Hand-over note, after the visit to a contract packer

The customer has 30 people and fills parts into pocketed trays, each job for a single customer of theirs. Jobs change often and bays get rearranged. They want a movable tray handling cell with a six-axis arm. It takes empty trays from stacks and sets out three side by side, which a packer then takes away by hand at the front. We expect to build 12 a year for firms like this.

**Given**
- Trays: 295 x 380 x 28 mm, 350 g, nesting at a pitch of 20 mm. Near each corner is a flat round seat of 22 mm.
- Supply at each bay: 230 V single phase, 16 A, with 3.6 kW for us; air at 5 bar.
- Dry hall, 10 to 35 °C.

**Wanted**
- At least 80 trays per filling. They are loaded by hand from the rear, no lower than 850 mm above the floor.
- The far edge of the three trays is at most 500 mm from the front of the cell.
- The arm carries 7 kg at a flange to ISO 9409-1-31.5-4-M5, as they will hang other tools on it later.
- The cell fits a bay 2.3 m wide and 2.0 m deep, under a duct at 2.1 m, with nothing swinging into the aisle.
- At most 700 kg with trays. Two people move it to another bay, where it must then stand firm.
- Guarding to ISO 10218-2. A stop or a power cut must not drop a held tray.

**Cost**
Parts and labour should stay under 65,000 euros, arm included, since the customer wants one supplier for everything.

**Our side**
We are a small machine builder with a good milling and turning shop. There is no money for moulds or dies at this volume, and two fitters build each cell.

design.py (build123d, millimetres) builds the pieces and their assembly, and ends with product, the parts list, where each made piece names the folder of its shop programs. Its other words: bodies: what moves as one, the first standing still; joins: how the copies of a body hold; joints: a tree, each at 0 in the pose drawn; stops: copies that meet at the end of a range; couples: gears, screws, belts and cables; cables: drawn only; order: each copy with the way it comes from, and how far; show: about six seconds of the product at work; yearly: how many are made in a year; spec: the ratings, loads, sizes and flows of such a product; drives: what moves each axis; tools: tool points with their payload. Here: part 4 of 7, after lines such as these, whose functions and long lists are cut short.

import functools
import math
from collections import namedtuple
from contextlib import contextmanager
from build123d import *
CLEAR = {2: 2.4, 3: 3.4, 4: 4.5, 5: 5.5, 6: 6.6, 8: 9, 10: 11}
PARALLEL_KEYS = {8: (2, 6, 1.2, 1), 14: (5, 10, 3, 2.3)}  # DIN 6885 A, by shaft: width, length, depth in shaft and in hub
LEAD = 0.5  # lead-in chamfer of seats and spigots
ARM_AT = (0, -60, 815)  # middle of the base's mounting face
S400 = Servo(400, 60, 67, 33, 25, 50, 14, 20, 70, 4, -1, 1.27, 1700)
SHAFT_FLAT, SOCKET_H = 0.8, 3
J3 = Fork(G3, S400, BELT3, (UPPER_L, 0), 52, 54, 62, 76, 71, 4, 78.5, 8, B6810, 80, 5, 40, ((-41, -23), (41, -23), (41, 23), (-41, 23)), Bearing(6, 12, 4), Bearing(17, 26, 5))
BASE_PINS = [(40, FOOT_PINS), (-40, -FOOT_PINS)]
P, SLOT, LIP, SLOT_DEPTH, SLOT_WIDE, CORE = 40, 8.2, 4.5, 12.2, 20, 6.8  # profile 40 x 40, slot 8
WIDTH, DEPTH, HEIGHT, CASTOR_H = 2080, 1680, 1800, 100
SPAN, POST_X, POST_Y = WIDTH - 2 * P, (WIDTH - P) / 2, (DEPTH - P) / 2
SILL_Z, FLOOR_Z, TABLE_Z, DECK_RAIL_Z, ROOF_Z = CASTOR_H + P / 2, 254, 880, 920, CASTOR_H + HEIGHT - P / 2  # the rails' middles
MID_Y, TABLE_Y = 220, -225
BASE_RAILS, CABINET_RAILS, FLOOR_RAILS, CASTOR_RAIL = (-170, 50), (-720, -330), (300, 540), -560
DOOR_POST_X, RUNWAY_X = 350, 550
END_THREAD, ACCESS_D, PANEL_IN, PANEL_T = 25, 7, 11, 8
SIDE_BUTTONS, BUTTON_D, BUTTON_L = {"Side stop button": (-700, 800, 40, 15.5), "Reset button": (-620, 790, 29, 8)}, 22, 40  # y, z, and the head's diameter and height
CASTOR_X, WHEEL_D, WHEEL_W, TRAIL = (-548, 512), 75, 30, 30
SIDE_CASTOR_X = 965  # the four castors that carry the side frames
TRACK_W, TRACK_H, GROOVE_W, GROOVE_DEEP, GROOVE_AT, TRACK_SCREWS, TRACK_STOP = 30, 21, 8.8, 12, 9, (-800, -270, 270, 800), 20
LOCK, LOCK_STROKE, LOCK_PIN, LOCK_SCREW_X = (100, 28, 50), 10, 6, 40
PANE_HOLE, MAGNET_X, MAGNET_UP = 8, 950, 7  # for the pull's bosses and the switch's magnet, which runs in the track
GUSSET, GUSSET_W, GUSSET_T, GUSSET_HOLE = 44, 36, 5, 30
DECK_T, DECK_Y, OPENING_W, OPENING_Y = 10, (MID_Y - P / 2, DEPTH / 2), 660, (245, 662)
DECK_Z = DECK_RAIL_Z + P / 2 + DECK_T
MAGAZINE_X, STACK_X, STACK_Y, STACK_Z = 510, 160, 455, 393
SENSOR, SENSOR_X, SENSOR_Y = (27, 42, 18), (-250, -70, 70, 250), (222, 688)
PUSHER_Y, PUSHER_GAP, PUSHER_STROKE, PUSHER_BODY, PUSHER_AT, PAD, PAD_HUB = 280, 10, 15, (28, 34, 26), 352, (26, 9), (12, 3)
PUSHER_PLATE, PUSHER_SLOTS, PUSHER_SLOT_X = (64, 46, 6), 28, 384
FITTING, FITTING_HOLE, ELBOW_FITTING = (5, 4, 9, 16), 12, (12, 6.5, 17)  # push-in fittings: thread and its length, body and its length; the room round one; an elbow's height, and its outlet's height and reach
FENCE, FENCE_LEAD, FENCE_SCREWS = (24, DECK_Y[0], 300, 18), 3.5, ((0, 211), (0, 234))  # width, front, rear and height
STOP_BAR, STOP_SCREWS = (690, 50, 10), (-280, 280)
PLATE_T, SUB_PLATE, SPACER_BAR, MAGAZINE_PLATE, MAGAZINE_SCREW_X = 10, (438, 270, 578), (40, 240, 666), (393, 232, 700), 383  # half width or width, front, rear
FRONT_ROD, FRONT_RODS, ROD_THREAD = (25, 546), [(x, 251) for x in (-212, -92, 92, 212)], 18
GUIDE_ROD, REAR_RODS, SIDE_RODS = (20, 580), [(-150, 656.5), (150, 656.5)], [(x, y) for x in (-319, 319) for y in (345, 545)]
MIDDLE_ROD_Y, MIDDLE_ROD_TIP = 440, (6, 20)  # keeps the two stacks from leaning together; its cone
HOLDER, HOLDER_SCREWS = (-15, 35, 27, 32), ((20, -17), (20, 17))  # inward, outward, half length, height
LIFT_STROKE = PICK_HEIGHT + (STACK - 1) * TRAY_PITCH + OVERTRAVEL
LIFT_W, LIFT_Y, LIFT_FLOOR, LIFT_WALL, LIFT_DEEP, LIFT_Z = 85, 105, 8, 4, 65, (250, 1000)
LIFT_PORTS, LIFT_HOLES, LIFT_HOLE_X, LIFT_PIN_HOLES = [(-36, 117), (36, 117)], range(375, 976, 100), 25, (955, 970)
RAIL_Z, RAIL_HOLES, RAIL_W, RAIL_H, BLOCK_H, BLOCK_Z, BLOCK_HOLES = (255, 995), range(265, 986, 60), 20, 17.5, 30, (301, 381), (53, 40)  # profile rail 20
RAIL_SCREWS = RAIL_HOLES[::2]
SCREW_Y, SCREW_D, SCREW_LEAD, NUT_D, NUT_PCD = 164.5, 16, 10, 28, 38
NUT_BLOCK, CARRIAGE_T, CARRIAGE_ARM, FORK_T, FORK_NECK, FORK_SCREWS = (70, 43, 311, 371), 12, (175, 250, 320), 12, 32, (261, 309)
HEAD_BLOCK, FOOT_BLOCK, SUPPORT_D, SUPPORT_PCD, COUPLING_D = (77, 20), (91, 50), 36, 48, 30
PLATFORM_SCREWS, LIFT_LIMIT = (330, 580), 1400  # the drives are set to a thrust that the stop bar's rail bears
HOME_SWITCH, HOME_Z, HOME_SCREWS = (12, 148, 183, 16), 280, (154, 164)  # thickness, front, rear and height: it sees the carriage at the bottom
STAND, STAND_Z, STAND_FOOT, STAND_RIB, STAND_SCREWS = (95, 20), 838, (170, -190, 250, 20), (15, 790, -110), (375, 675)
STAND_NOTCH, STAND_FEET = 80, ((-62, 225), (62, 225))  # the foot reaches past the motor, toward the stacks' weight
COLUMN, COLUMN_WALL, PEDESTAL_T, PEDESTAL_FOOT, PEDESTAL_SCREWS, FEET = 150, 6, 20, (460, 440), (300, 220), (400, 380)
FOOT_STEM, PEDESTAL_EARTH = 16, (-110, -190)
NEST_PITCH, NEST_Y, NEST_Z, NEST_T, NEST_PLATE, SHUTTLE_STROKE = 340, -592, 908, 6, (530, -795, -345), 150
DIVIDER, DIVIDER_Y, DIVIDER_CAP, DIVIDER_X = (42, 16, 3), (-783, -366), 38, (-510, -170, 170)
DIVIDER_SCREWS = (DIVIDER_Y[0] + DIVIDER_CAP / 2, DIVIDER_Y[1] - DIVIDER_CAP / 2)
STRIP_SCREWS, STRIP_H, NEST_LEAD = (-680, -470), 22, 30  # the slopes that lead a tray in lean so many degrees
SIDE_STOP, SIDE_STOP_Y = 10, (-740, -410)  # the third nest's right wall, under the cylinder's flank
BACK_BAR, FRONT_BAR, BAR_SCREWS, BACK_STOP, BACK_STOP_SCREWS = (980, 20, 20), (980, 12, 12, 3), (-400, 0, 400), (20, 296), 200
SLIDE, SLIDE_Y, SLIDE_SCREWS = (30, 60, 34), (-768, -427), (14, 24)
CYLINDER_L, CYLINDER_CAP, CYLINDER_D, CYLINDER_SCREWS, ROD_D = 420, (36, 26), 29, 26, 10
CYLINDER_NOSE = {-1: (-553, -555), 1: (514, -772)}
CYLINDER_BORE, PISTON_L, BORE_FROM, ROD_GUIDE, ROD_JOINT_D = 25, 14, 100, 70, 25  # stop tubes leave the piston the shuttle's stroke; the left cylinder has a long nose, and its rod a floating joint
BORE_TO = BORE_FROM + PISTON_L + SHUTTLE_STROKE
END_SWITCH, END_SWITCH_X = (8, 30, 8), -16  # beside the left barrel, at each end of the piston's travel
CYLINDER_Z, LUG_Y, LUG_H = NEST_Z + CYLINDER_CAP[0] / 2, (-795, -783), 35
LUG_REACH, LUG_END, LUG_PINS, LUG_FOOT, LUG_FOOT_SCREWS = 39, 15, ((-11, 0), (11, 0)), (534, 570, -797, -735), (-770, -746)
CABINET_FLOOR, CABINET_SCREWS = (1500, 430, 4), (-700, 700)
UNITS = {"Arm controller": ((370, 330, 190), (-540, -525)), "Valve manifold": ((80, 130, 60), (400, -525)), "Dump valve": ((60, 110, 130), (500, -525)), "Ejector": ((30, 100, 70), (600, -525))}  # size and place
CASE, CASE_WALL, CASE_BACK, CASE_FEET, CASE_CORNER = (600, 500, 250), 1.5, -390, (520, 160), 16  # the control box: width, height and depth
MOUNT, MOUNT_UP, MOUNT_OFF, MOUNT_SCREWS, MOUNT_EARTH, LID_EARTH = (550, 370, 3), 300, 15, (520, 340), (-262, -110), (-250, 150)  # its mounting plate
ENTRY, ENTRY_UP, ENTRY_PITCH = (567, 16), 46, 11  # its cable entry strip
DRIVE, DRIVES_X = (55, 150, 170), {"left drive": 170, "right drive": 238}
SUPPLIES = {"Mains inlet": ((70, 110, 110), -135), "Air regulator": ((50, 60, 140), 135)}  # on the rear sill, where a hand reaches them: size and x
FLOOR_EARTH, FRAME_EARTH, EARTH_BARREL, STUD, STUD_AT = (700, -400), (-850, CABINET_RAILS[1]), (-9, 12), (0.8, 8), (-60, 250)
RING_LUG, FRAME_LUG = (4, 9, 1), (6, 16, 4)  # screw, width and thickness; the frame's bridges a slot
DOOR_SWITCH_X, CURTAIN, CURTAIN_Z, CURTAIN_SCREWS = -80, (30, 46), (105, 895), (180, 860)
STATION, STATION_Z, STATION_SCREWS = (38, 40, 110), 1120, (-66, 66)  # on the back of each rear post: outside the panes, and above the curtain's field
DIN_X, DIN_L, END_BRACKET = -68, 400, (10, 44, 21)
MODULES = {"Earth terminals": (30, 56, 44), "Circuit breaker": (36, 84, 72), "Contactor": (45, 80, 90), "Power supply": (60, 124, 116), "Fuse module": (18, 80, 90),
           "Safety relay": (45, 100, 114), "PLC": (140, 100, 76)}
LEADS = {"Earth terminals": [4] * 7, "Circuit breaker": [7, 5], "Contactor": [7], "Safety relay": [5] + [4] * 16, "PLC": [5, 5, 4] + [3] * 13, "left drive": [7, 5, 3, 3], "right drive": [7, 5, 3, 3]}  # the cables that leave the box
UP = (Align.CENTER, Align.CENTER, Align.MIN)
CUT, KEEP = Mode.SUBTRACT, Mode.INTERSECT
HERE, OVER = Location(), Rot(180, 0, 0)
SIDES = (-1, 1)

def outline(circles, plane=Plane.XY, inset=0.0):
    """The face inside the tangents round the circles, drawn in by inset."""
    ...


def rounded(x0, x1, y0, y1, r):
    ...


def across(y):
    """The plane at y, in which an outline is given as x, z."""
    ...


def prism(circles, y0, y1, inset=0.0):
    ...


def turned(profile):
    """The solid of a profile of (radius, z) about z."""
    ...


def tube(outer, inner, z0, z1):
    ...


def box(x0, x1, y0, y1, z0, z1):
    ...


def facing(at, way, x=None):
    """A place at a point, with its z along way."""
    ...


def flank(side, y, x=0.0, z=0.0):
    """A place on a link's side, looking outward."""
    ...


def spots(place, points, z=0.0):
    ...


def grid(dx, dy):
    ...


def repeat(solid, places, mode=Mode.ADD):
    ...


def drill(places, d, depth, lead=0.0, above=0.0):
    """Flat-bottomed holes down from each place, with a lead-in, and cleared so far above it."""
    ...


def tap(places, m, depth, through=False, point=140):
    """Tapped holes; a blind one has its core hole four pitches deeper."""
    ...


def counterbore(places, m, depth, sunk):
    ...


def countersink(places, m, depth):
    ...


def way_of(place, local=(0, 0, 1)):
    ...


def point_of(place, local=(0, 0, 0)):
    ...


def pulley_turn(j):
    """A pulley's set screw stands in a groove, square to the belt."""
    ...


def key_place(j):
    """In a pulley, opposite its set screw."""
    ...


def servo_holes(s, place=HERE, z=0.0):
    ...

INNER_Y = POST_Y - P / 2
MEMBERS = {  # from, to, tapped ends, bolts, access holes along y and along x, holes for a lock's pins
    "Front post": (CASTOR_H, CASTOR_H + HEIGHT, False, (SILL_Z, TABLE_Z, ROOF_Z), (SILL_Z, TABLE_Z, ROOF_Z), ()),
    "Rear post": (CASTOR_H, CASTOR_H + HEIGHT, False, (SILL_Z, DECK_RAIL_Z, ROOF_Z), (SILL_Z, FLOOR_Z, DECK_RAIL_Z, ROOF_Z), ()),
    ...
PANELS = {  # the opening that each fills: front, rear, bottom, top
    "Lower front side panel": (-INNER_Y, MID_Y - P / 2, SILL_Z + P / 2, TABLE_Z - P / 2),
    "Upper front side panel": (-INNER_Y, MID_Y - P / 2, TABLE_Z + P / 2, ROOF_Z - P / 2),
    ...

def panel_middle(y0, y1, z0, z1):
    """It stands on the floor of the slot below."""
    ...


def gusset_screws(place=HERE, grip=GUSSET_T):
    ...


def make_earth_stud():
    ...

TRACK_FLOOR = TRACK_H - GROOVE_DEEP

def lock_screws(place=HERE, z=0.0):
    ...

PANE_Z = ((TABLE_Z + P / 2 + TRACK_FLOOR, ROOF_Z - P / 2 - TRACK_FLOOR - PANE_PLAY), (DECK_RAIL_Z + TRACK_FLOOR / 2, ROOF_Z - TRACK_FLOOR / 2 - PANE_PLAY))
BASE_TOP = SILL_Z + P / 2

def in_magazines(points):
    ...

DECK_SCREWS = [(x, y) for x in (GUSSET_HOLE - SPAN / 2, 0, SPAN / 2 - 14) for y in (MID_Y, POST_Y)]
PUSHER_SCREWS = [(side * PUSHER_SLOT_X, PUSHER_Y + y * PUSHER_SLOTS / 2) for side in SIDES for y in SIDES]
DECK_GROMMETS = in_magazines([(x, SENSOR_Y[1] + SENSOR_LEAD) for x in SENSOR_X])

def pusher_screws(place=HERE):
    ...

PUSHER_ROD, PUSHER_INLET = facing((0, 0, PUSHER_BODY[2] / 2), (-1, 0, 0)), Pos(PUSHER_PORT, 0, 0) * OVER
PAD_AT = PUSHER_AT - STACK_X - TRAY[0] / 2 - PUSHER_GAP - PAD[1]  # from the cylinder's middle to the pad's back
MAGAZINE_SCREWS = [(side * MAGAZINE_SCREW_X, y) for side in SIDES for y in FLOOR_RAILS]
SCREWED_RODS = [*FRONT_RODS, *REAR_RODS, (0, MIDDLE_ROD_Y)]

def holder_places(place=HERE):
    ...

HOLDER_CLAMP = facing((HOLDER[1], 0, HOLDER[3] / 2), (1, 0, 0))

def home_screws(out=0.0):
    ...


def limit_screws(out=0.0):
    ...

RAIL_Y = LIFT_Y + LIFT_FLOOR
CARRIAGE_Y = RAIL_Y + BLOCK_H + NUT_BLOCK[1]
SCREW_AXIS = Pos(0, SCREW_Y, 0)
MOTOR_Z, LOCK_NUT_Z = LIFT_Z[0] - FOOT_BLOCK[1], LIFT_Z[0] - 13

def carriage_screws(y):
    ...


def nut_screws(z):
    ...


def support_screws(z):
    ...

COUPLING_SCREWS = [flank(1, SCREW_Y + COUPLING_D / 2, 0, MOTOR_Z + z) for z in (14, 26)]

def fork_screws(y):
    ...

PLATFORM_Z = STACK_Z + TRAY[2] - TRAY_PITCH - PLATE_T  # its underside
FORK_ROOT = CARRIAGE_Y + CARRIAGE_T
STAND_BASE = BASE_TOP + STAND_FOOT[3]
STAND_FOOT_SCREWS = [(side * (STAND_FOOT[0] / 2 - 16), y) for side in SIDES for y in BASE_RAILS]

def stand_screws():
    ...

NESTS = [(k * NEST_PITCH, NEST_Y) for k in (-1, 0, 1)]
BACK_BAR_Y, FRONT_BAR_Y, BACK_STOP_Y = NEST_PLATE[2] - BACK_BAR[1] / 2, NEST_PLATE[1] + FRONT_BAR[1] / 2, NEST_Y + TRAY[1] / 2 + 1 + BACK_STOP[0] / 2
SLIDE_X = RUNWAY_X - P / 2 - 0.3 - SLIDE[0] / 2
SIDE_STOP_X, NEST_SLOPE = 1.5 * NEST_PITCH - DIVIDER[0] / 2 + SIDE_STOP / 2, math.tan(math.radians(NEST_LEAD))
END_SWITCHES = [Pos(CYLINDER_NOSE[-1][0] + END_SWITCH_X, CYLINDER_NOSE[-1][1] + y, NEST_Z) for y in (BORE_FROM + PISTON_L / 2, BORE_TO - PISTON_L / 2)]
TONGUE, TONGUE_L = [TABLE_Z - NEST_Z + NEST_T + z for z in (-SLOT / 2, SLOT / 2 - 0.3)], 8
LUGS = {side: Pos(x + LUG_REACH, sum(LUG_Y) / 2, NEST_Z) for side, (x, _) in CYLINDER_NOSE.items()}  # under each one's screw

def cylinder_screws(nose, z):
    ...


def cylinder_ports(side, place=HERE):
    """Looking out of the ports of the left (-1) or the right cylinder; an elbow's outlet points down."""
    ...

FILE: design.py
def slide_screws(z):
    return spots(HERE, [(side * SLIDE_X, y + v) for side in SIDES for y in SLIDE_Y for v in SLIDE_SCREWS], z)


def bar_screws():
    """Up through the nest plate into the back bar, the front bar, the back stops and the side stop."""
    bars, stops = [(x, y) for x in BAR_SCREWS for y in (BACK_BAR_Y, FRONT_BAR_Y)], [(x + side * BACK_STOP_SCREWS / 2, BACK_STOP_Y) for x, _ in NESTS for side in SIDES]
    return [p * OVER for p in spots(HERE, bars + stops + [(SIDE_STOP_X, y) for y in STRIP_SCREWS], NEST_Z - NEST_T)]


def lug_seat(side, thick):
    tap([LUGS[side]], 5, thick, through=True)
    drill(spots(LUGS[side], LUG_PINS), 4, thick)


def make_nest_plate():
    half, front, rear = NEST_PLATE
    with BuildPart() as plate:
        with BuildSketch(Plane.XY.offset(NEST_Z - NEST_T)):
            add(outline(rounded(-half, half, front - 2, rear, 2)))
            add(outline(rounded(FRONT_BAR[0] / 2 + 4, half + 20, front - 20, LUG_Y[1] + 3, 3)), mode=CUT)
        extrude(amount=NEST_T)
        countersink(slide_screws(NEST_Z) + bar_screws(), 4, NEST_T)
        tap(spots(HERE, [(x, y) for x in DIVIDER_X for y in (*DIVIDER_SCREWS, *STRIP_SCREWS)], NEST_Z) + cylinder_screws(CYLINDER_NOSE[1], NEST_Z), 4, NEST_T, through=True)
        tap(spots(HERE, NESTS, NEST_Z), 8, NEST_T, through=True)  # M8 x 1, IEC 60947-5-2
        drill([p * OVER for p in cylinder_ports(1, Pos(*CYLINDER_NOSE[1], NEST_Z))], FITTING_HOLE, NEST_T)
        lug_seat(-1, NEST_T)
    return plate.part


def make_slide():
    """Its tongue, toward +x, runs in the runway's slot."""
    width, length, height = SLIDE
    with BuildPart() as slide:
        add(box(-width / 2, width / 2, -length / 2, length / 2, -height, 0))
        add(box(0, width / 2 + TONGUE_L, -length / 2, length / 2, *TONGUE))
        tap([Pos(0, side * v, 0) for side in SIDES for v in SLIDE_SCREWS], 4, 12)
    return slide.part


def make_divider():
    """The bevels of its walls carry on the slopes of strip and caps."""
    (width, height, wall), (front, rear) = DIVIDER, DIVIDER_Y
    half = [(width / 2, 0), (width / 2, height - (wall - 0.2) / NEST_SLOPE), (width / 2 - wall + 0.2, height), (width / 2 - wall, height), (width / 2 - wall, wall)]
    with BuildPart() as channel:
        with BuildSketch(across(rear)):
            Polygon(*half, *[(-x, z) for x, z in half[::-1]], align=None)
        extrude(amount=rear - front)
        drill([Pos(0, y, wall) for y in (*DIVIDER_SCREWS, *STRIP_SCREWS)], CLEAR[4], wall)
    return channel.part


def strip_section():
    """It fills the channel, and slopes from just over the walls."""
    width, height, wall = DIVIDER
    x, z = width / 2 - wall - 0.1, height - wall + 0.5
    half = [(x, 0), (x, z), (x - (STRIP_H - z) * NEST_SLOPE, STRIP_H)]
    return [*half, *[(-u, v) for u, v in half[::-1]]]


def make_divider_strip():
    """Its slopes lead a tray into the nest from 9 aside."""
    front, rear = DIVIDER_Y
    with BuildPart() as strip:
        with BuildSketch(across(rear - DIVIDER_CAP)):
            Polygon(*strip_section(), align=None)
        extrude(amount=rear - front - 2 * DIVIDER_CAP)
        countersink([Pos(0, y, STRIP_H) for y in STRIP_SCREWS], 4, STRIP_H)
    return strip.part


def make_divider_cap():
    with BuildPart() as cap:
        with BuildSketch(Plane.XZ):
            Polygon(*strip_section(), align=None)
        extrude(amount=DIVIDER_CAP / 2, both=True)
        countersink([Pos(0, 0, STRIP_H)], 4, STRIP_H)
    return cap.part


def side_stop_section():
    x, height = SIDE_STOP / 2, DIVIDER[2] + STRIP_H
    return [(-x, 0), (x, 0), (x, height), (x - 2, height), (-x, height - (SIDE_STOP - 2) / NEST_SLOPE)]


def make_side_stop():
    front, rear = SIDE_STOP_Y
    with BuildPart() as stop:
        with BuildSketch(across(rear)):
            Polygon(*side_stop_section(), align=None)
        extrude(amount=rear - front)
        tap([Pos(0, y, 0) * OVER for y in STRIP_SCREWS], 4, 11)
    return stop.part


def bar_section(width, height, lead=0):
    """With a slope so wide on its +y side."""
    slope = [(width / 2, height - lead / NEST_SLOPE)] if lead else []
    return [(-width / 2, 0), (width / 2, 0), *slope, (width / 2 - lead, height), (-width / 2, height)]


def make_nest_bar(length, width, height, lead=0):
    with BuildPart() as bar:
        with BuildSketch(Plane.YZ):
            Polygon(*bar_section(width, height, lead), align=None)
        extrude(amount=length / 2, both=True)
        tap([Pos(x, 0, 0) * OVER for x in BAR_SCREWS], 4, 12, through=height == 12)
    return bar.part


def make_back_stop():
    d, length = BACK_STOP
    with BuildPart() as stop:
        add(facing((0, 0, d / 2), (1, 0, 0)) * tube(d, 0, -length / 2, length / 2))
        tap([Pos(side * BACK_STOP_SCREWS / 2, 0, 0) * OVER for side in SIDES], 4, 12)
    return stop.part


def make_cylinder_body(ports, guide=0):
    """The origin is under the front cap's face; the rod leaves along -y, through a nose so long."""
    (side, long), axis = CYLINDER_CAP, flank(1, 0, 0, CYLINDER_CAP[0] / 2)
    with BuildPart() as body:
        add(axis * tube(CYLINDER_D, 0, 0, CYLINDER_L))
        repeat(box(CYLINDER_D / 2 - 0.8, side, -1, 1, 0, CYLINDER_L), [axis * Rot(0, 0, a) for a in range(45, 360, 90)], CUT)
        repeat(tube(FITTING[2], 0, -6, 0), ports)
        for y0, y1 in ((-guide, long), (CYLINDER_L - long, CYLINDER_L)):
            add(prism(rounded(-side / 2, side / 2, 0, side, 2), y0, y1))
            repeat(box(side / 2 - 1.5, side, -1, 1, y0, y1), [axis * Rot(0, 0, a) * Pos(0, v, 0) for a in (0, 180, 270) for v in (-6, 6)], CUT)  # flutes
        add(axis * tube(CYLINDER_BORE, 0, BORE_FROM, BORE_TO), mode=CUT)
        add(axis * tube(ROD_D + 0.1, 0, 0, BORE_FROM), mode=CUT)
        if guide:
            add(axis * tube(ROD_JOINT_D + 1, 0, -guide, 0), mode=CUT)
        drill(cylinder_screws((0, 0), side), CLEAR[4], side)
        drill(ports, FITTING[0], FITTING[1] + LEAD)
    return body.part


def make_cylinder_rod(side):
    """With the shuttle at the front, the left rod is right out and the right one right in."""
    length = CYLINDER_NOSE[side][1] - LUG_Y[1] + (BORE_FROM if side < 0 else BORE_TO - PISTON_L)
    with BuildPart() as rod:
        add(tube(8, 0, -12, 0))
        add(tube(ROD_D, 0, 0, length))
        add(tube(CYLINDER_BORE - 0.1, 0, length, length + PISTON_L))
        if side < 0:
            add(tube(ROD_JOINT_D, 0, 0, ROD_GUIDE))
    return rod.part


def make_end_switch():
    with BuildPart() as switch:
        Box(*END_SWITCH, align=UP)
        counterbore([Pos(0, 0, END_SWITCH[2])], 3, END_SWITCH[2], 4)
    return switch.part


CYLINDER_BED_SCREWS = (-500, -270)


def make_cylinder_bed():
    (x, y), top = CYLINDER_NOSE[-1], NEST_Z
    with BuildPart() as bed:
        add(box(x - 20, x + 20, y, y + CYLINDER_L, TABLE_Z + P / 2, top))
        tap(cylinder_screws(CYLINDER_NOSE[-1], top), 4, top - TABLE_Z - P / 2, through=True)
        tap(END_SWITCHES, 3, top - TABLE_Z - P / 2, through=True)
        countersink([Pos(-RUNWAY_X, v, top) for v in CYLINDER_BED_SCREWS], 6, top - TABLE_Z - P / 2)
    return bed.part


def make_rod_lug():
    """One rides on the nest plate, the other stands on the runway; two dowels take the rod's push."""
    half = (LUG_Y[1] - LUG_Y[0]) / 2
    with BuildPart() as lug:
        add(box(-LUG_REACH - LUG_END, LUG_END, -half, half, 0, LUG_H))
        tap([flank(1, half, -LUG_REACH, CYLINDER_Z - NEST_Z)], 8, 2 * half, through=True)
        drill([Pos(0, 0, LUG_H)], CLEAR[5], LUG_H)
        drill([p * OVER for p in spots(HERE, LUG_PINS)], 4, 9)
    return lug.part


def make_lug_foot():
    thick = NEST_Z - TABLE_Z - P / 2
    with BuildPart() as foot:
        add(box(*LUG_FOOT, NEST_Z - thick, NEST_Z))
        countersink([Pos(RUNWAY_X, y, NEST_Z) for y in LUG_FOOT_SCREWS], 6, thick)
        lug_seat(1, thick)
    return foot.part


# ======================================================================== cabinet
def unit_screws(size, place=HERE, z=0.0):
    """In the feet of a control unit: four for a wide one, else two."""
    return spots(place, grid(size[0] - 40, size[1] + 14) if size[0] > 100 else [(0, side * (size[1] + 14) / 2) for side in SIDES], z)


ROW_L = sum(size[0] for size in MODULES.values())
DIN_SCREWS = [(DIN_X + side * (ROW_L + END_BRACKET[0]) / 2, 0) for side in SIDES]
LID_SCREWS = [(x, y + CASE[1] / 2) for x, y in grid(CASE[0] - CASE_CORNER, CASE[1] - CASE_CORNER)]
Way = namedtuple("Way", "x unit k d")
WAYS = [Way((n - (sum(map(len, LEADS.values())) - 1) / 2) * ENTRY_PITCH, *lead) for n, lead in enumerate((unit, k, d) for unit, sizes in LEADS.items() for k, d in enumerate(sizes))]
CABINET_FLOOR_SCREWS = [(x, y) for x in CABINET_SCREWS for y in CABINET_RAILS]


def make_cabinet_floor():
    width, deep, thick = CABINET_FLOOR
    with BuildPart() as floor:
        with BuildSketch():
            with Locations((0, sum(CABINET_RAILS) / 2)):
                RectangleRounded(width, deep, 5)
        extrude(amount=thick)
        drill(spots(HERE, CABINET_FLOOR_SCREWS, thick), CLEAR[6], thick)
        tap([p for size, at in UNITS.values() for p in unit_screws(size, Pos(*at), thick)] + spots(HERE, [FLOOR_EARTH], thick) + case_feet(thick), 4, thick, through=True)
    return floor.part


def case_feet(z):
    return spots(Pos(0, CASE_BACK - CASE[2] / 2, z), grid(*CASE_FEET))


def make_control_box():
    """Lies on its back, with the wall that it stands on at y = 0."""
    (width, height, deep), wall, corner = CASE, CASE_WALL, CASE_CORNER / 2
    bosses = spots(Pos(0, MOUNT_UP, MOUNT_OFF), grid(*MOUNT_SCREWS))
    with BuildPart() as case:
        add(box(-width / 2, width / 2, 0, height, 0, deep))
        add(box(wall - width / 2, width / 2 - wall, wall, height - wall, wall, deep), mode=CUT)
        add(box(-ENTRY[0] / 2, ENTRY[0] / 2, ENTRY_UP - ENTRY[1] / 2, ENTRY_UP + ENTRY[1] / 2, 0, wall), mode=CUT)
        repeat(tube(14, 0, wall - MOUNT_OFF, 0), bosses)
        repeat(box(-corner, corner, -corner, corner, -15, 0), spots(HERE, LID_SCREWS, deep))
        drill(bosses + spots(HERE, LID_SCREWS, deep), 6, 12)
        drill([flank(1, wall, x, deep / 2 + z) for x, z in grid(*CASE_FEET)], CLEAR[4], wall)
    return case.part


def make_box_lid():
    """Its inside, with the earth stud, looks toward -z."""
    with BuildPart() as lid:
        add(box(-CASE[0] / 2, CASE[0] / 2, 0, CASE[1], 0, CASE_WALL))
        add(Pos(*LID_EARTH) * OVER * make_earth_stud())
        drill(spots(HERE, LID_SCREWS, CASE_WALL), CLEAR[6], CASE_WALL)
    return lid.part


def make_entry_strip():
    """Is pressed into the slot in the box's back, and grips each cable."""
    x, y = ENTRY[0] / 2, ENTRY[1] / 2
    with BuildPart() as strip:
        add(box(-x - 4, x + 4, -y - 4, y + 4, -5, 0))
        add(box(-x - 0.2, x + 0.2, -y - 0.2, y + 0.2, 0, CASE_WALL + 1))
        for d in sorted({way.d for way in WAYS}):
            drill([Pos(way.x, 0, CASE_WALL + 1) for way in WAYS if way.d == d], d, 10)
    return strip.part


def make_mounting_plate():
    width, height, thick = MOUNT
    with BuildPart() as plate:
        with BuildSketch():
            RectangleRounded(width, height, 5)
        extrude(amount=thick)
        drill(spots(HERE, grid(*MOUNT_SCREWS), thick), CLEAR[6], thick)
        tap([p for x in DRIVES_X.values() for p in unit_screws(DRIVE, Pos(x, 0), thick)] + spots(HERE, [*DIN_SCREWS, MOUNT_EARTH], thick), 4, thick, through=True)
    return plate.part


def make_earth_lug(m, width, thick):
    y, height = EARTH_BARREL
    with BuildPart() as lug:
        extrude(outline([(0, 0, width / 2), (0, y, 3)]), amount=thick)
        repeat(tube(5.4, 0, thick, height), [Pos(0, y, 0)])
        drill([Pos(0, 0, thick)], CLEAR[m], thick)
    return lug.part


def make_control_unit(size):
    width, deep, height = size
    with BuildPart() as unit:
        Box(width, deep, height, align=UP)
        Box(width, deep + 28, 2, align=UP)
        drill(unit_screws(size, z=2), CLEAR[4], 2)
        repeat(box(-2, 2, 0, 3, 0.2 * height, 0.8 * height), [Pos(x, -deep / 2, 0) for x in range(10 - width // 2, width // 2 - 9, 15)], CUT)  # vents
    return unit.part


def make_supply_unit(size):
    """Its handle, toward +x, shuts the supply off and takes a padlock."""
    handle = facing((size[0] / 2, 0, size[2] / 2), (1, 0, 0))
    with BuildPart() as unit:
        add(make_control_unit(size))
        add(handle * (tube(40, 0, 0, 4) + box(-18, 18, -4, 4, 4, 12)))
    return unit.part


def top_hat(length, play=0.0):  # IEC 60715, 35 x 7.5
    half = [(13.5, 0), (13.5, 6.5), (17.5, 6.5), (17.5, 7.5), (12.5, 7.5), (12.5, 1)]
    points = [*half, *[(-y, z) for y, z in half[::-1]]]
    return Solid.extrude(Face(Wire.make_polygon([(-length / 2, y, z) for y, z in points])), (length, 0, 0))


def make_din_rail():
    with BuildPart() as rail:
        add(top_hat(DIN_L))
        drill([Pos(x - DIN_X, 0, 1) for x, _ in DIN_SCREWS], CLEAR[4], 1)
    return rail.part


def module_x(name):
    before = list(MODULES)[:list(MODULES).index(name)]
    return DIN_X - ROW_L / 2 + sum(MODULES[other][0] for other in before) + MODULES[name][0] / 2


def make_end_bracket():
    width, deep, height = END_BRACKET
    with BuildPart() as bracket:
        add(box(-width / 2, width / 2, -deep / 2, deep / 2, 7.5, height))
        add(box(-width / 2, width / 2, -12, 12, 1, height))
        drill([Pos(0, 0, height)], CLEAR[4], height)
    return bracket.part


def make_module(size):
    width, deep, height = size
    with BuildPart() as module:
        add(box(-width / 2, width / 2, -deep / 2, deep / 2, 4, 0.7 * height))
        add(box(-width / 2, width / 2, -deep / 4, deep / 4, 4, height))
        add(box(-width, width, -17.6, 17.6, 6.5, 7.5), mode=CUT)
        add(box(-width, width, -16, 16, 0, 7), mode=CUT)
    return module.part


def station_screws(place=HERE, y=0.0):
    return [place * facing((0, y, z), (0, 1, 0), (0, 0, 1)) for z in STATION_SCREWS]


def make_stop_station():
    """Stands on a post's back; the stop button, and that which asks for entry and resets, look along +y."""
    width, deep, height = STATION
    with BuildPart() as station:
        add(box(-width / 2, width / 2, 0, deep, -height / 2, height / 2))
        add(flank(1, deep, 0, -30) * tube(24, 0, 0, 6))
        add(box(-11, 11, 0, 3, STATION_SCREWS[0] - 9, STATION_SCREWS[1] + 9))
        add(flank(1, deep, 0, 25) * turned([(0, 0), (14, 0), (14, 12), (19, 14), (19, 21), (14, 26), (0, 27)]))
        drill(station_screws(y=3), CLEAR[6], 3)
    return station.part


def make_window_switch():
    """Its head reaches round the rail's edge, to the track."""
    with BuildPart() as switch:
        add(box(-24, 24, -32, 12, 0, 12))
        add(box(-24, 24, -32, -P / 2 - 0.5, -4.5, 0))
        counterbore([Pos(0, 0, 12)], 6, 12, 6)
    return switch.part


def make_light_curtain():
    """Stands on a rear post's back; its beams leave along x."""
    (width, deep), (bottom, top) = CURTAIN, CURTAIN_Z
    with BuildPart() as curtain:
        add(box(-width / 2, width / 2, 0, deep, bottom, top))
        add([box(side * (width / 2 - 1), side * width, deep - 14, deep - 6, bottom + 35, top - 5) for side in SIDES], mode=CUT)
        counterbore([flank(1, deep, 0, z) for z in CURTAIN_SCREWS], 6, deep, deep - 6)
    return curtain.part


# ======================================================================== where every copy goes, in the order of assembly
PLACES, BODIES, ORDER, JOINS, JOINTS, COUPLES, DRIVES, STOPS, CABLES = {}, {"frame": []}, [], [], [], [], [], [], []
steps, EARTHS, DOOR_SWITCHES = [ORDER], [], []
X, Y, Z = (1, 0, 0), (0, 1, 0), (0, 0, 1)


def minus(way):
    return [-v for v in way]


def copy_of(name, body, place):
    PLACES.setdefault(name, []).append(place)
    BODIES.setdefault(body, []).append(f"{name}-{len(PLACES[name])}")
    return BODIES[body][-1]


def step(copies, way, travel, **words):
    steps[-1].append({"put": copies, **({} if way is None else {"from": list(way), "travel": travel}), **words})
    return copies


def put(name, body, place, way=Z, travel=60, **words):
    """One copy, which comes from way."""
    return step([copy_of(name, body, place)], way, travel, **words)[0]


def put_all(name, body, places, travel=60, way=None):
    """Copies that don't touch each other; each comes along its own z, unless a way is given."""
    copies, ways = [copy_of(name, body, p) for p in places], [tuple(way or way_of(p)) for p in places]
    for each in dict.fromkeys(ways):
        step([c for c, w in zip(copies, ways) if w == each], each, travel)
    return copies


def put_unit(parts, place, way, travel=60):
    """The parts of one bought unit, as (name, body)."""
    return step([copy_of(name, body, place) for name, body in parts], way, travel)


def screws(m, length, body, places, kind="Screw", singly=0):
    """In a tight corner they come singly, from so far away."""
    name = f"{kind} M{m}x{length}"
    return [put(name, body, p, way_of(p), singly) for p in places] if singly else put_all(name, body, places, length + 5)


@contextmanager
def aside(name, way, travel, **words):
    """What is put inside is built aside, and goes in as one."""
    steps.append([])
    yield
    built = steps.pop()
    steps[-1].append({"group": name, "steps": built})
    step([f"@{name}"], way, travel, **words)


def slid_in(name, travel):
    """Built aside, and slid in over the bottom rails while the frame's right side is open."""
    return aside(name, None, 0, path=[[0, 0, 15], [travel, 0, 0]])


def join(a, b, how):
    JOINS.append([a, b, how])


def joint(name, kind, on, moves, place, span=None, **words):
    JOINTS.append({"name": name, "type": kind, "on": on, "moves": moves, "at": point_of(place), "axis": way_of(place), **({"range": list(span)} if span else {}), **words})


def slot_nuts(m, places):
    """Each place is on a profile's face, with x along the slot. A nut drops in lengthwise and is turned a quarter."""
    for p in places:
        put(f"Slot nut M{m}", "frame", p * Pos(0, 0, -LIP), way_of(p), 15, turn={"at": point_of(p), "axis": way_of(p), "angle": 90})


def slot_screws(m, length, grip, places, kind="Screw", singly=0):
    return screws(m, length, "frame", [p * Pos(0, 0, grip) for p in places], kind, singly)


def joining_screws(name, place):
    """In both ends of a member; their heads slide into the slots of its neighbours."""
    start, end = MEMBERS[name][:2]
    screws(8, 25, "frame", [place * Pos(0, 0, start - LIP) * OVER, place * Pos(0, 0, end + LIP)], "Button screw")


def twist_keys(name, place):
    """Slid into the inner slot, one for each cross rail; the deck, which is screwed onto its two rails, keeps those from turning."""
    _, end, _, bolts = MEMBERS[name][:4]
    for z in sorted(set(bolts) - {DECK_RAIL_Z}):
        put("Anti-twist key", "frame", place * facing((-P / 2, 0, z), minus(X), Z), way_of(place), round(end - z + P))


def member(name, place, way, travel):
    with aside(f"{name} {len(PLACES.get(name, ())) + 1}", way, travel):
        put(name, "frame", place)
        twist_keys(name, place)
        if MEMBERS[name][2]:
            joining_screws(name, place)


# ---- frame
def side_frame(side):
    x = side * POST_X
    upright = lambda y: Pos(x, y, 0) * Rot(0, 0, 180 * (side < 0))
    lying = lambda z: facing((x, 0, z), Y, (side, 0, 0))

    def panel(name, rail, travel):
        """It stands in the slot of the rail below; the slots round it leave it room to grow with heat."""
        sheet = put(name, "frame", facing((x - PANEL_T / 2, *panel_middle(*PANELS[name])), X, Y), Z, travel)
        join(sheet, f"{rail}-{len(PLACES[rail])}", "rests")

    member("Bottom side rail", lying(SILL_Z), Z, 60)
    member("Middle post", upright(MID_Y), Y, 700)
    panel("Lower front side panel", "Bottom side rail", 1800)
    member("Table side rail", lying(TABLE_Z), Z, 1050)
    panel("Bottom rear side panel", "Bottom side rail", 1800)
    member("Magazine side rail", lying(FLOOR_Z), Z, 1700)
    panel("Lower rear side panel", "Magazine side rail", 1700)
    member("Deck side rail", lying(DECK_RAIL_Z), Z, 1050)
    panel("Upper front side panel", "Table side rail", 1050)
    panel("Upper rear side panel", "Deck side rail", 1050)
    member("Roof side rail", lying(ROOF_Z), Y, 1700)
    member("Front post", upright(-POST_Y), Z, 1850)
    member("Rear post", upright(POST_Y), Z, 1850)


CROSS_RAILS = {"Sill rail": [(-POST_Y, SILL_Z)], "Front rail": [(-POST_Y, TABLE_Z)], "Table rail": [(TABLE_Y, TABLE_Z)],
               "Cross rail": [*[(y, ROOF_Z) for y in (-POST_Y, TABLE_Y, MID_Y, POST_Y)], *[(y, DECK_RAIL_Z) for y in (MID_Y, POST_Y)], *[(y, FLOOR_Z) for y in FLOOR_RAILS],
                              *[(y, SILL_Z) for y in (*CABINET_RAILS, CASTOR_RAIL, *BASE_RAILS, POST_Y)]]}
CASTORS = [Pos(x, -POST_Y, CASTOR_H) for x in CASTOR_X] + [Pos(side * SIDE_CASTOR_X, y, CASTOR_H) for y in (CASTOR_RAIL, POST_Y) for side in SIDES]


def rail_bolts(side):
    screws(8, 50, "frame", [facing((side * (WIDTH / 2 - SLOT_DEPTH), y, z), (side, 0, 0)) for rails in CROSS_RAILS.values() for y, z in rails])


def build_frame():
    side_frame(-1)
    for name, rails in CROSS_RAILS.items():
        put_all(name, "frame", [facing((0, y, z), X) for y, z in rails])
    rail_bolts(-1)
    build_controls()
    build_stand(-1)
    build_pedestal()
    build_stand(1)
    for side in SIDES:
        member("Door post", Pos(side * DOOR_POST_X, -POST_Y, 0), X, 1450)
        member("Runway", facing((side * RUNWAY_X, 0, TABLE_Z), Y), X, 1650)
    for place in CASTORS:
        put("Slot block M8", "frame", place * OVER * Pos(0, 0, -LIP), X, round(WIDTH / 2 - place.position.X))
    with aside("right side frame", X, 100):
        side_frame(1)
    rail_bolts(1)
    for place in CASTORS:
        fork = "Braked castor" if place.position.X < 0 else "Castor"
        step([copy_of(f"{fork} fork", "frame", place), copy_of(f"{fork} wheel", "frame", place * flank(1, 0, -TRAIL, WHEEL_D / 2 - CASTOR_H))], minus(Z), 30)


def level(places):
    """Each place is on top of a tapped plate. The feet are wound down, locked and anchored once the cell has been rolled into place."""
    put_all("Levelling foot", "frame", [Pos(p.position.X, p.position.Y, 0) for p in places], 60, minus(Z))
    put_all("Nut M16", "frame", places, 30)


def earth_lug(place, name="Earth lug"):
    put(name, "frame", place, way_of(place), 20)
    EARTHS.append(place * Pos(0, *EARTH_BARREL))


def earth_stud(stud):
    earth_lug(stud * Pos(0, 0, STUD[0]))
    put("Nut M4", "frame", stud * Pos(0, 0, STUD[0] + RING_LUG[2]), way_of(stud), 20)


def build_stand(side):
    at = Pos(side * MAGAZINE_X, 0, 0)
    nuts = spots(at, STAND_FOOT_SCREWS, BASE_TOP)
    slot_nuts(6, nuts)
    with slid_in(f"stand {side}", 1700):
        foot = put("Stand foot", "frame", at * Pos(0, 0, BASE_TOP))
        plate = put("Stand plate", "frame", at)
        ribs = put_all("Stand rib", "frame", [at * Pos(k * (STAND[0] - STAND_RIB[0]) / 2, 0, 0) for k in SIDES], 60, minus(Y))
    for a, b in [(foot, plate), *[(rib, other) for rib in ribs for other in (foot, plate)]]:
        join(a, b, "weld")
    slot_screws(6, 30, STAND_FOOT[3], nuts)
    level(spots(at, STAND_FEET, STAND_BASE))


def build_pedestal():
    at = Pos(*ARM_AT[:2], BASE_TOP)
    feet = spots(at, grid(*PEDESTAL_SCREWS))
    slot_nuts(6, feet)
    with slid_in("pedestal", 1350):
        foot = put("Pedestal foot", "frame", at)
        column = put("Pedestal column", "frame", at * Pos(0, 0, PEDESTAL_T))
        top = put("Pedestal top", "frame", ARM * Pos(0, 0, -PEDESTAL_T))
    join(foot, column, "weld")
    join(column, top, "weld")
    slot_screws(6, 30, PEDESTAL_T, feet)
    level(spots(at, grid(*FEET), PEDESTAL_T))
    earth_lug(at * Pos(*PEDESTAL_EARTH, PEDESTAL_T))
    screws(4, 8, "frame", spots(at, [PEDESTAL_EARTH], PEDESTAL_T + 1))
    for pin in put_all("Dowel 8x20", "frame", spots(ARM, BASE_PINS, -12)):
        join(pin, top, "press")


# ---- magazines and lifts
def build_magazine(side):
    at = Pos(side * MAGAZINE_X, 0, FLOOR_Z + P / 2)
    nuts, under = spots(at, MAGAZINE_SCREWS), at * Pos(0, 0, 2 * PLATE_T)
    slot_nuts(6, nuts)
    put("Sub-plate", "frame", at, Y, 650)
    put_all("Spacer bar", "frame", [at * Pos(k * MAGAZINE_PLATE[0], 0, PLATE_T + PLATE_T * (k < 0)) * Rot(0, 180 * (k < 0), 0) for k in SIDES], 650, Y)
    with aside(f"magazine {side}", Y, 650):
        top = under * Pos(0, 0, PLATE_T)
        put("Magazine plate", "frame", under)
        put_all("Front rod", "frame", spots(top, FRONT_RODS))
        put_all("Guide rod", "frame", spots(top, REAR_RODS))
        put("Middle rod", "frame", top * Pos(0, MIDDLE_ROD_Y, 0))
        screws(10, 25, "frame", [p * OVER for p in spots(under, SCREWED_RODS)], "Sunk screw")
        put_all("Rod holder", "frame", holder_places(top))
        screws(6, 20, "frame", [p * OVER for holder in holder_places(under) for p in spots(holder, HOLDER_SCREWS)], "Sunk screw")
        put_all("Guide rod", "frame", holder_places(top))
        screws(10, 30, "frame", [p * HOLDER_CLAMP * Pos(0, 0, 30 + GUIDE_ROD[0] / 2 - HOLDER[1]) for p in holder_places(top)])
    slot_screws(6, 40, 3 * PLATE_T, nuts, "Sunk screw")


def servo_parts(s, on, rotor):
    return [(f"Servo {s.watts} W {part}", body) for part, body in (("stator", on), ("rotor", rotor), ("brake", on), ("encoder", on))]


def fit_key(j, body, pulley):
    """Into the keyway of a shaft, before its pulley or coupling goes on."""
    (width, length, *_), place = PARALLEL_KEYS[j.servo.shaft], pulley * key_place(j)
    put(f"Parallel key {width}x{length}", body, place, way_of(place), 12)

def build_lift(side, name):
    at, spindle = Pos(side * MAGAZINE_X, 0, 0), f"{name} screw"
    here = lambda places: [at * p for p in places]
    with aside(name, Z, 1000):
        put("Lift body", "frame", at)
        put("Foot block", "frame", at, minus(Z))
        screws(5, 60, "frame", [p * OVER for p in spots(at, LIFT_PORTS, MOTOR_Z)])
        motor, flat_to_rear = at * SCREW_AXIS * Pos(0, 0, MOTOR_Z), Rot(0, 0, 90 + J3.belt.slope) * pulley_turn(J3).inverse()
        with aside(f"{name} motor", minus(Z), 60):
            stator, rotor, *_ = step([copy_of(part, body, motor * (flat_to_rear if body == spindle else Rot(0, 0, 180 * (side < 0)))) for part, body in servo_parts(S400, "frame", spindle)], minus(Z), 60)
            fit_key(J3, spindle, motor * flat_to_rear * Pos(0, 0, J3.pulley_y - J3.motor_y) * Rot(0, 0, -J3.belt.slope))
            put("Coupling", spindle, at, Z, 30)
        screws(4, 40, "frame", servo_holes(S400, at * SCREW_AXIS, LIFT_Z[0] - 17))
        _, *blocks = step([copy_of("Lift rail", "frame", at), *[copy_of("Rail block", name, at * Pos(0, 0, z)) for z in BLOCK_Z]], Z, 800)
        screws(5, 16, "frame", here(flank(1, RAIL_Y + RAIL_H - 8.5, 0, z) for z in RAIL_SCREWS))
        steps[-1][-1]["aside"] = {block: [0, 0, shift] for block, shift in zip(blocks, (24, 64))}
        with aside(f"{name} spindle", None, 0, path=[[0, 0, 32], [0, 90, 0]], aside={block: [0, 0, 55] for block in blocks}):  # the top bearing is pressed on, and the lock nut tightened, on the bench
            screw, nut = put_unit([("Ball screw", spindle), ("Ball nut", name)], at, Z)
            ring, _ = put_unit([("Bearing 6000 inner", spindle), ("Bearing 6000 outer", "frame")], at * SCREW_AXIS * Pos(0, 0, LIFT_Z[1]), Z)
            put("Nut block", name, at, minus(Z), 180)
            screws(5, 20, name, here(nut_screws(NUT_BLOCK[3] + 10)))
            _, inner = put_unit([("Spindle support", "frame"), ("Spindle support rings", spindle)], at, minus(Z))
            put("Spindle lock nut", spindle, at * SCREW_AXIS * Pos(0, 0, LOCK_NUT_Z) * OVER, minus(Z), 30)
        screws(4, 16, "frame", here(support_screws(LIFT_Z[0] + 8)))
        screws(4, 6, spindle, [at * p * Pos(0, 0, d / 2 - SHAFT_FLAT + 6 - COUPLING_D / 2) for p, d in zip(COUPLING_SCREWS, (S400.shaft, 12))], "Set screw", 50)
        put("Head block", "frame", at)
        screws(5, 25, "frame", spots(at, LIFT_PORTS, LIFT_Z[1] + HEAD_BLOCK[1] - 5.5))
        put("Carriage", name, at, Y)
        screws(6, 65, name, here(carriage_screws(FORK_ROOT)), "Sunk screw")
        put("Home switch", "frame", at, X, 30)
        screws(3, 16, "frame", here(home_screws(HOME_SWITCH[0])))
        put("Limit switch", "frame", at, Y, 40)
        screws(3, 12, "frame", here(limit_screws()), "Sunk screw")
    join(inner, screw, "press")
    join(ring, screw, "press")
    screws(6, 30, "frame", here(stand_screws()))
    forks = [put("Fork", name, at * Pos(k * STACK_X, 0, 0), None, path=[[0, 1, 0], [0, 0, 40], [0, 43, 0], [0, 0, 660]]) for k in SIDES]
    screws(6, 25, name, here(fork_screws(CARRIAGE_Y)))
    put_all("Platform", name, [at * Pos(k * STACK_X, STACK_Y, PLATFORM_Z) for k in SIDES], 600)
    screws(6, 20, name, [at * Pos(k * STACK_X, y, PLATFORM_Z + PLATE_T) for k in SIDES for y in PLATFORM_SCREWS], "Sunk screw")
    under = [at * Pos(x, MID_Y, DECK_RAIL_Z - P / 2) * OVER for x in STOP_SCREWS]
    slot_nuts(6, under)
    bar = put("Stop bar", "frame", at * Pos(0, MID_Y + 5, DECK_RAIL_Z - P / 2) * OVER, None, path=[[0, 0, -3], [0, 700, 0]])
    slot_screws(6, 20, STOP_BAR[2], under, "Sunk screw")
    joint(name, "slide", "frame", name, at * SCREW_AXIS * Pos(0, 0, NUT_BLOCK[3]), (0, LIFT_STROKE))
    joint(spindle, "hinge", "frame", spindle, at * SCREW_AXIS * Pos(0, 0, LIFT_Z[0]))
    COUPLES.append({"follows": spindle, "drive": name, "ratio": -360 / SCREW_LEAD, "between": [screw, nut], "unit": True})
    DRIVES.append({"joint": name, "by": [stator, rotor], "rated": round(0.9 * S400.torque * 2000 * math.pi / SCREW_LEAD), "peak": LIFT_LIMIT, "speed": 200, "brake": True})
    STOPS.append({"joint": name, "at": LIFT_STROKE, "between": [forks[0], bar]})


def build_deck():
    top = DECK_Z - DECK_T
    nuts = spots(HERE, DECK_SCREWS, top)
    gussets = [Pos(-SPAN / 2, y, DECK_Z) for y in (MID_Y, POST_Y)] + [Pos(-SPAN / 2, POST_Y, ROOF_Z - P / 2) * OVER]
    in_posts, in_roof = [gusset_screws(g, 0)[1] for g in gussets], gusset_screws(gussets[2], 0)[:1]
    slot_nuts(6, nuts + in_posts + in_roof)
    with aside("deck", Z, 60):
        deck = put("Deck", "frame", Pos(0, 0, top))
        for grommet in put_all("Grommet", "frame", spots(HERE, DECK_GROMMETS, top), 20):
            join(grommet, deck, "press")
        for name, y, turn in (("Reflector", SENSOR_Y[0], 180), ("Tray sensor", SENSOR_Y[1], 0)):
            places = spots(HERE, in_magazines([(x, y) for x in SENSOR_X]), DECK_Z)
            put_all(name, "frame", [p * Rot(0, 0, turn) for p in places])
            screws(4, 20, "frame", [p * Pos(0, 0, -DECK_T) * OVER for p in places], "Sunk screw")
        put_all("Fence", "frame", spots(HERE, in_magazines([(0, 0)]), DECK_Z))
        screws(5, 20, "frame", [p * OVER for p in spots(HERE, in_magazines(FENCE_SCREWS), top)], "Sunk screw")
    slot_screws(6, 20, DECK_T, nuts[2:4], "Sunk screw")
    put_all("Gusset", "frame", gussets, 60, X)
    slot_screws(6, 25, DECK_T + GUSSET_T, nuts[:2], singly=70)
    slot_screws(6, 14, GUSSET_T, in_posts + in_roof, singly=70)
    put_all("Deck clamp", "frame", [p * Pos(0, 0, DECK_T) for p in nuts[4:]])
    slot_screws(6, 30, DECK_T + 10, nuts[4:], "Sunk screw")
    for k, (x, y) in enumerate(in_magazines([(side * PUSHER_AT, PUSHER_Y) for side in SIDES])):
        at, name = Pos(x, y, DECK_Z) * Rot(0, 0, 180 * (k % 2 == 0)), f"pusher {k + 1}"
        on = at * Pos(0, 0, PUSHER_PLATE[2])
        with aside(name, Z, 60):
            put("Pusher plate", "frame", at)
            parts = step([copy_of("Pusher cylinder", "frame", on), copy_of("Pusher rod", name, on * PUSHER_ROD)], Z, 40)
            screws(3, 12, "frame", pusher_screws(at), "Sunk screw")
            put("Air fitting", "frame", on * PUSHER_INLET, minus(Z), 30)
            put("Pusher pad", name, on * PUSHER_ROD * Pos(0, 0, PAD_AT), way_of(on * PUSHER_ROD), 20)
        joint(name, "slide", "frame", name, on * PUSHER_ROD, (0, PUSHER_STROKE))
        DRIVES.append({"joint": name, "by": parts, "rated": 85, "peak": 85, "speed": 100})
    screws(4, 16, "frame", spots(HERE, in_magazines(PUSHER_SCREWS), DECK_Z + PUSHER_PLATE[2]))


def build_shuttle():
    top = TABLE_Z + P / 2
    put_all("Slide", "shuttle", [Pos(SLIDE_X, y, NEST_Z - NEST_T) for y in SLIDE_Y], 30, minus(X))
    put_all("Slide", "shuttle", [Pos(-SLIDE_X, y, NEST_Z - NEST_T) * Rot(0, 0, 180) for y in SLIDE_Y], 30, X)
    with aside("nest plate", Z, 60):
        put("Nest plate", "shuttle", HERE)
        put("Back bar", "shuttle", Pos(0, BACK_BAR_Y, NEST_Z))
        put("Front bar", "shuttle", Pos(0, FRONT_BAR_Y, NEST_Z))
        put_all("Back stop", "shuttle", [Pos(x, BACK_STOP_Y, NEST_Z) for x, _ in NESTS])
        put("Side stop", "shuttle", Pos(SIDE_STOP_X, 0, NEST_Z))
        screws(4, 16, "shuttle", bar_screws(), "Sunk screw")
        put_all("Nest sensor", "shuttle", spots(HERE, NESTS, NEST_Z), 40, minus(Z))
    screws(4, 16, "shuttle", slide_screws(NEST_Z), "Sunk screw")
    put_all("Divider", "shuttle", [Pos(x, 0, NEST_Z) for x in DIVIDER_X])
    put_all("Divider strip", "shuttle", [Pos(x, 0, NEST_Z + DIVIDER[2]) for x in DIVIDER_X])
    put_all("Divider cap", "shuttle", [Pos(x, y, NEST_Z + DIVIDER[2]) for x in DIVIDER_X for y in DIVIDER_SCREWS])
    screws(4, 30, "shuttle", [Pos(x, y, NEST_Z + DIVIDER[2] + STRIP_H) for x in DIVIDER_X for y in (*DIVIDER_SCREWS, *STRIP_SCREWS)], "Sunk screw")
    nuts = [Pos(x, y, top) * Rot(0, 0, 90) for x, rows in ((-RUNWAY_X, CYLINDER_BED_SCREWS), (RUNWAY_X, LUG_FOOT_SCREWS)) for y in rows]
    slot_nuts(6, nuts)
    put("Cylinder bed", "frame", HERE)
    foot = put("Lug foot", "frame", HERE)
    slot_screws(6, 18, NEST_Z - top, nuts, "Sunk screw")
    put_all("Shuttle end switch", "frame", END_SWITCHES, 20)
    screws(3, 10, "frame", [p * Pos(0, 0, END_SWITCH[2] - 4) for p in END_SWITCHES])
    for side, name, barrel, rod, seat in ((-1, "Left", "frame", "shuttle", "Nest plate-1"), (1, "Right", "shuttle", "frame", foot)):
        x, y = CYLINDER_NOSE[side]
        for pin in put_all("Dowel 4x12", rod, spots(LUGS[side], LUG_PINS, -5.5), 20):
            join(pin, seat, "press")
        with aside(f"shuttle cylinder {side}", Z, 60):
            parts = step([copy_of(f"{name} shuttle cylinder", barrel, Pos(x, y, NEST_Z)), copy_of(f"{name} shuttle cylinder rod", rod, flank(1, LUG_Y[1], x, CYLINDER_Z))], Z, 40)
            put("Rod lug", rod, LUGS[side], minus(Y), 20)
            put_all("Air elbow" if side < 0 else "Air fitting", barrel, cylinder_ports(side, Pos(x, y, NEST_Z)), 20)
        screws(4, 40, barrel, cylinder_screws((x, y), NEST_Z + CYLINDER_CAP[0]))
        screws(5, 40, rod, [LUGS[side] * Pos(0, 0, LUG_H)])
    joint("shuttle", "slide", "frame", "shuttle", flank(1, NEST_Y, 0, TABLE_Z), (0, SHUTTLE_STROKE))
    # One valve feeds both cylinders, so that one pushes (245 N) while the other pulls (206 N) on the far side: at most 30 N m is left to rack the slides.
    DRIVES.append({"joint": "shuttle", "by": parts[::-1], "rated": 245 + 206, "peak": 245 + 206, "speed": 300})
    STOPS.extend({"joint": "shuttle", "at": at, "between": parts} for at in (0, SHUTTLE_STROKE))


CABINET_Z = BASE_TOP + CABINET_FLOOR[2]
CONTROL_BOX = facing((0, CASE_BACK, CABINET_Z), minus(Y))
MOUNTING_PLATE = CONTROL_BOX * Pos(0, MOUNT_UP, MOUNT_OFF + MOUNT[2])  # its front
LOCKS = [Pos(0, -POST_Y, TABLE_Z - P / 2), Pos(0, DEPTH / 2 + TRACK_W / 2, PANE_Z[1][0] - TRACK_FLOOR)]
STOP_STATIONS = [Pos(side * POST_X, DEPTH / 2, STATION_Z) for side in SIDES]
WINDOW_SWITCHES = [rail * Pos(side * MAGNET_X, 0, 0) for rail in (facing((0, -INNER_Y, TABLE_Z), Y), Pos(0, POST_Y, DECK_RAIL_Z - P / 2) * OVER) for side in SIDES]


def build_control_box():
    ends, lid = spots(MOUNTING_PLATE, DIN_SCREWS), CONTROL_BOX * Pos(0, 0, CASE[2])
    case = put("Control box", "frame", CONTROL_BOX)
    screws(4, 6, "frame", case_feet(CABINET_Z + CASE_WALL))
    join(put("Cable entry", "frame", CONTROL_BOX * Pos(0, ENTRY_UP, 0), Y, 20), case, "press")
    with aside("mounting plate", minus(Y), 280):
        put("Mounting plate", "frame", MOUNTING_PLATE * Pos(0, 0, -MOUNT[2]))
        put("DIN rail", "frame", MOUNTING_PLATE * Pos(DIN_X, 0, 0), minus(Y))
        for name in reversed(MODULES):
            put(name, "frame", MOUNTING_PLATE * Pos(module_x(name), 0, 0), minus(X), 450)
        put_all("End bracket", "frame", ends)
        screws(4, 25, "frame", [p * Pos(0, 0, END_BRACKET[2]) for p in ends])
        for x in DRIVES_X.values():
            put("Lift drive", "frame", MOUNTING_PLATE * Pos(x, 0, 0), minus(Y))
            screws(4, 6, "frame", unit_screws(DRIVE, MOUNTING_PLATE * Pos(x, 0, 2)))
        earth_lug(MOUNTING_PLATE * Pos(*MOUNT_EARTH))
        screws(4, 5, "frame", spots(MOUNTING_PLATE, [MOUNT_EARTH], RING_LUG[2]))
    screws(6, 12, "frame", spots(MOUNTING_PLATE, grid(*MOUNT_SCREWS)))
    with aside("box lid", minus(Y), 40):
        put("Control box lid", "frame", lid)
        earth_stud(lid * Pos(*LID_EARTH) * OVER)
    screws(6, 12, "frame", spots(lid, LID_SCREWS, CASE_WALL))


def build_controls():
    nuts = spots(HERE, CABINET_FLOOR_SCREWS, BASE_TOP)
    slot_nuts(6, nuts)
    with slid_in("controls", 1900):
        put("Cabinet floor", "frame", Pos(0, 0, BASE_TOP))
        build_control_box()
        for name, (size, at) in UNITS.items():
            put(name, "frame", Pos(*at, CABINET_Z))
            screws(4, 6, "frame", unit_screws(size, Pos(*at), CABINET_Z + 2))
        earth_lug(Pos(*FLOOR_EARTH, CABINET_Z))
        screws(4, 5, "frame", spots(HERE, [FLOOR_EARTH], CABINET_Z + 1))
    slot_screws(6, 14, CABINET_FLOOR[2], nuts)
    on_rail = Pos(*FRAME_EARTH, BASE_TOP)
    slot_nuts(6, [on_rail])
    earth_lug(on_rail, "Frame earth lug")
    slot_screws(6, 14, FRAME_LUG[2], [on_rail])


def fit_switches():
    feet = [p for station in STOP_STATIONS for p in station_screws(station)]
    slot_nuts(6, feet + WINDOW_SWITCHES)
    put_all("Emergency stop", "frame", STOP_STATIONS, 60, Y)
    slot_screws(6, 12, 3, feet)
    put_all("Window switch", "frame", WINDOW_SWITCHES)
    slot_screws(6, 16, 6, WINDOW_SWITCHES, singly=50)
    in_posts = [facing((side * POST_X, DEPTH / 2, z), Y, Z) for side in SIDES for z in CURTAIN_SCREWS]
    slot_nuts(6, in_posts)
    put_all("Light curtain", "frame", [Pos(side * POST_X, DEPTH / 2, 0) for side in SIDES], 60, Y)
    slot_screws(6, 16, 6, in_posts, singly=60)
    for name, (y, z, *_) in SIDE_BUTTONS.items():
        places = [facing((side * (POST_X + PANEL_T / 2), y, z), (side, 0, 0)) for side in SIDES]
        put_all(name, "frame", places)
        put_all("Button nut", "frame", [p * Pos(0, 0, -PANEL_T) * OVER for p in places])


def fit_supplies():
    for name, (size, x) in SUPPLIES.items():
        at = Pos(x, POST_Y, BASE_TOP) * Rot(0, 0, 90)
        nuts = [p * Rot(0, 0, 90) for p in unit_screws(size, at)]
        slot_nuts(4, nuts)
        put(name, "frame", at)
        slot_screws(4, 12, 2, nuts)


def fit_lock(name, rear):
    """The front lock hangs under the front rail, the rear one under its track."""
    place, bolt = LOCKS[rear], f"{name.lower()} lock"
    if not rear:
        slot_nuts(4, lock_screws(place))
    parts = put_unit([(f"{name} guard lock", "frame"), (f"{name} lock bolt", bolt)], place, minus(Z), 70)
    slot_screws(4, 16, 6, lock_screws(place), singly=70)
    joint(bolt, "slide", "frame", bolt, place * OVER, (0, LOCK_STROKE))
    DRIVES.append({"joint": bolt, "by": parts, "rated": 15, "peak": 15, "speed": 100})
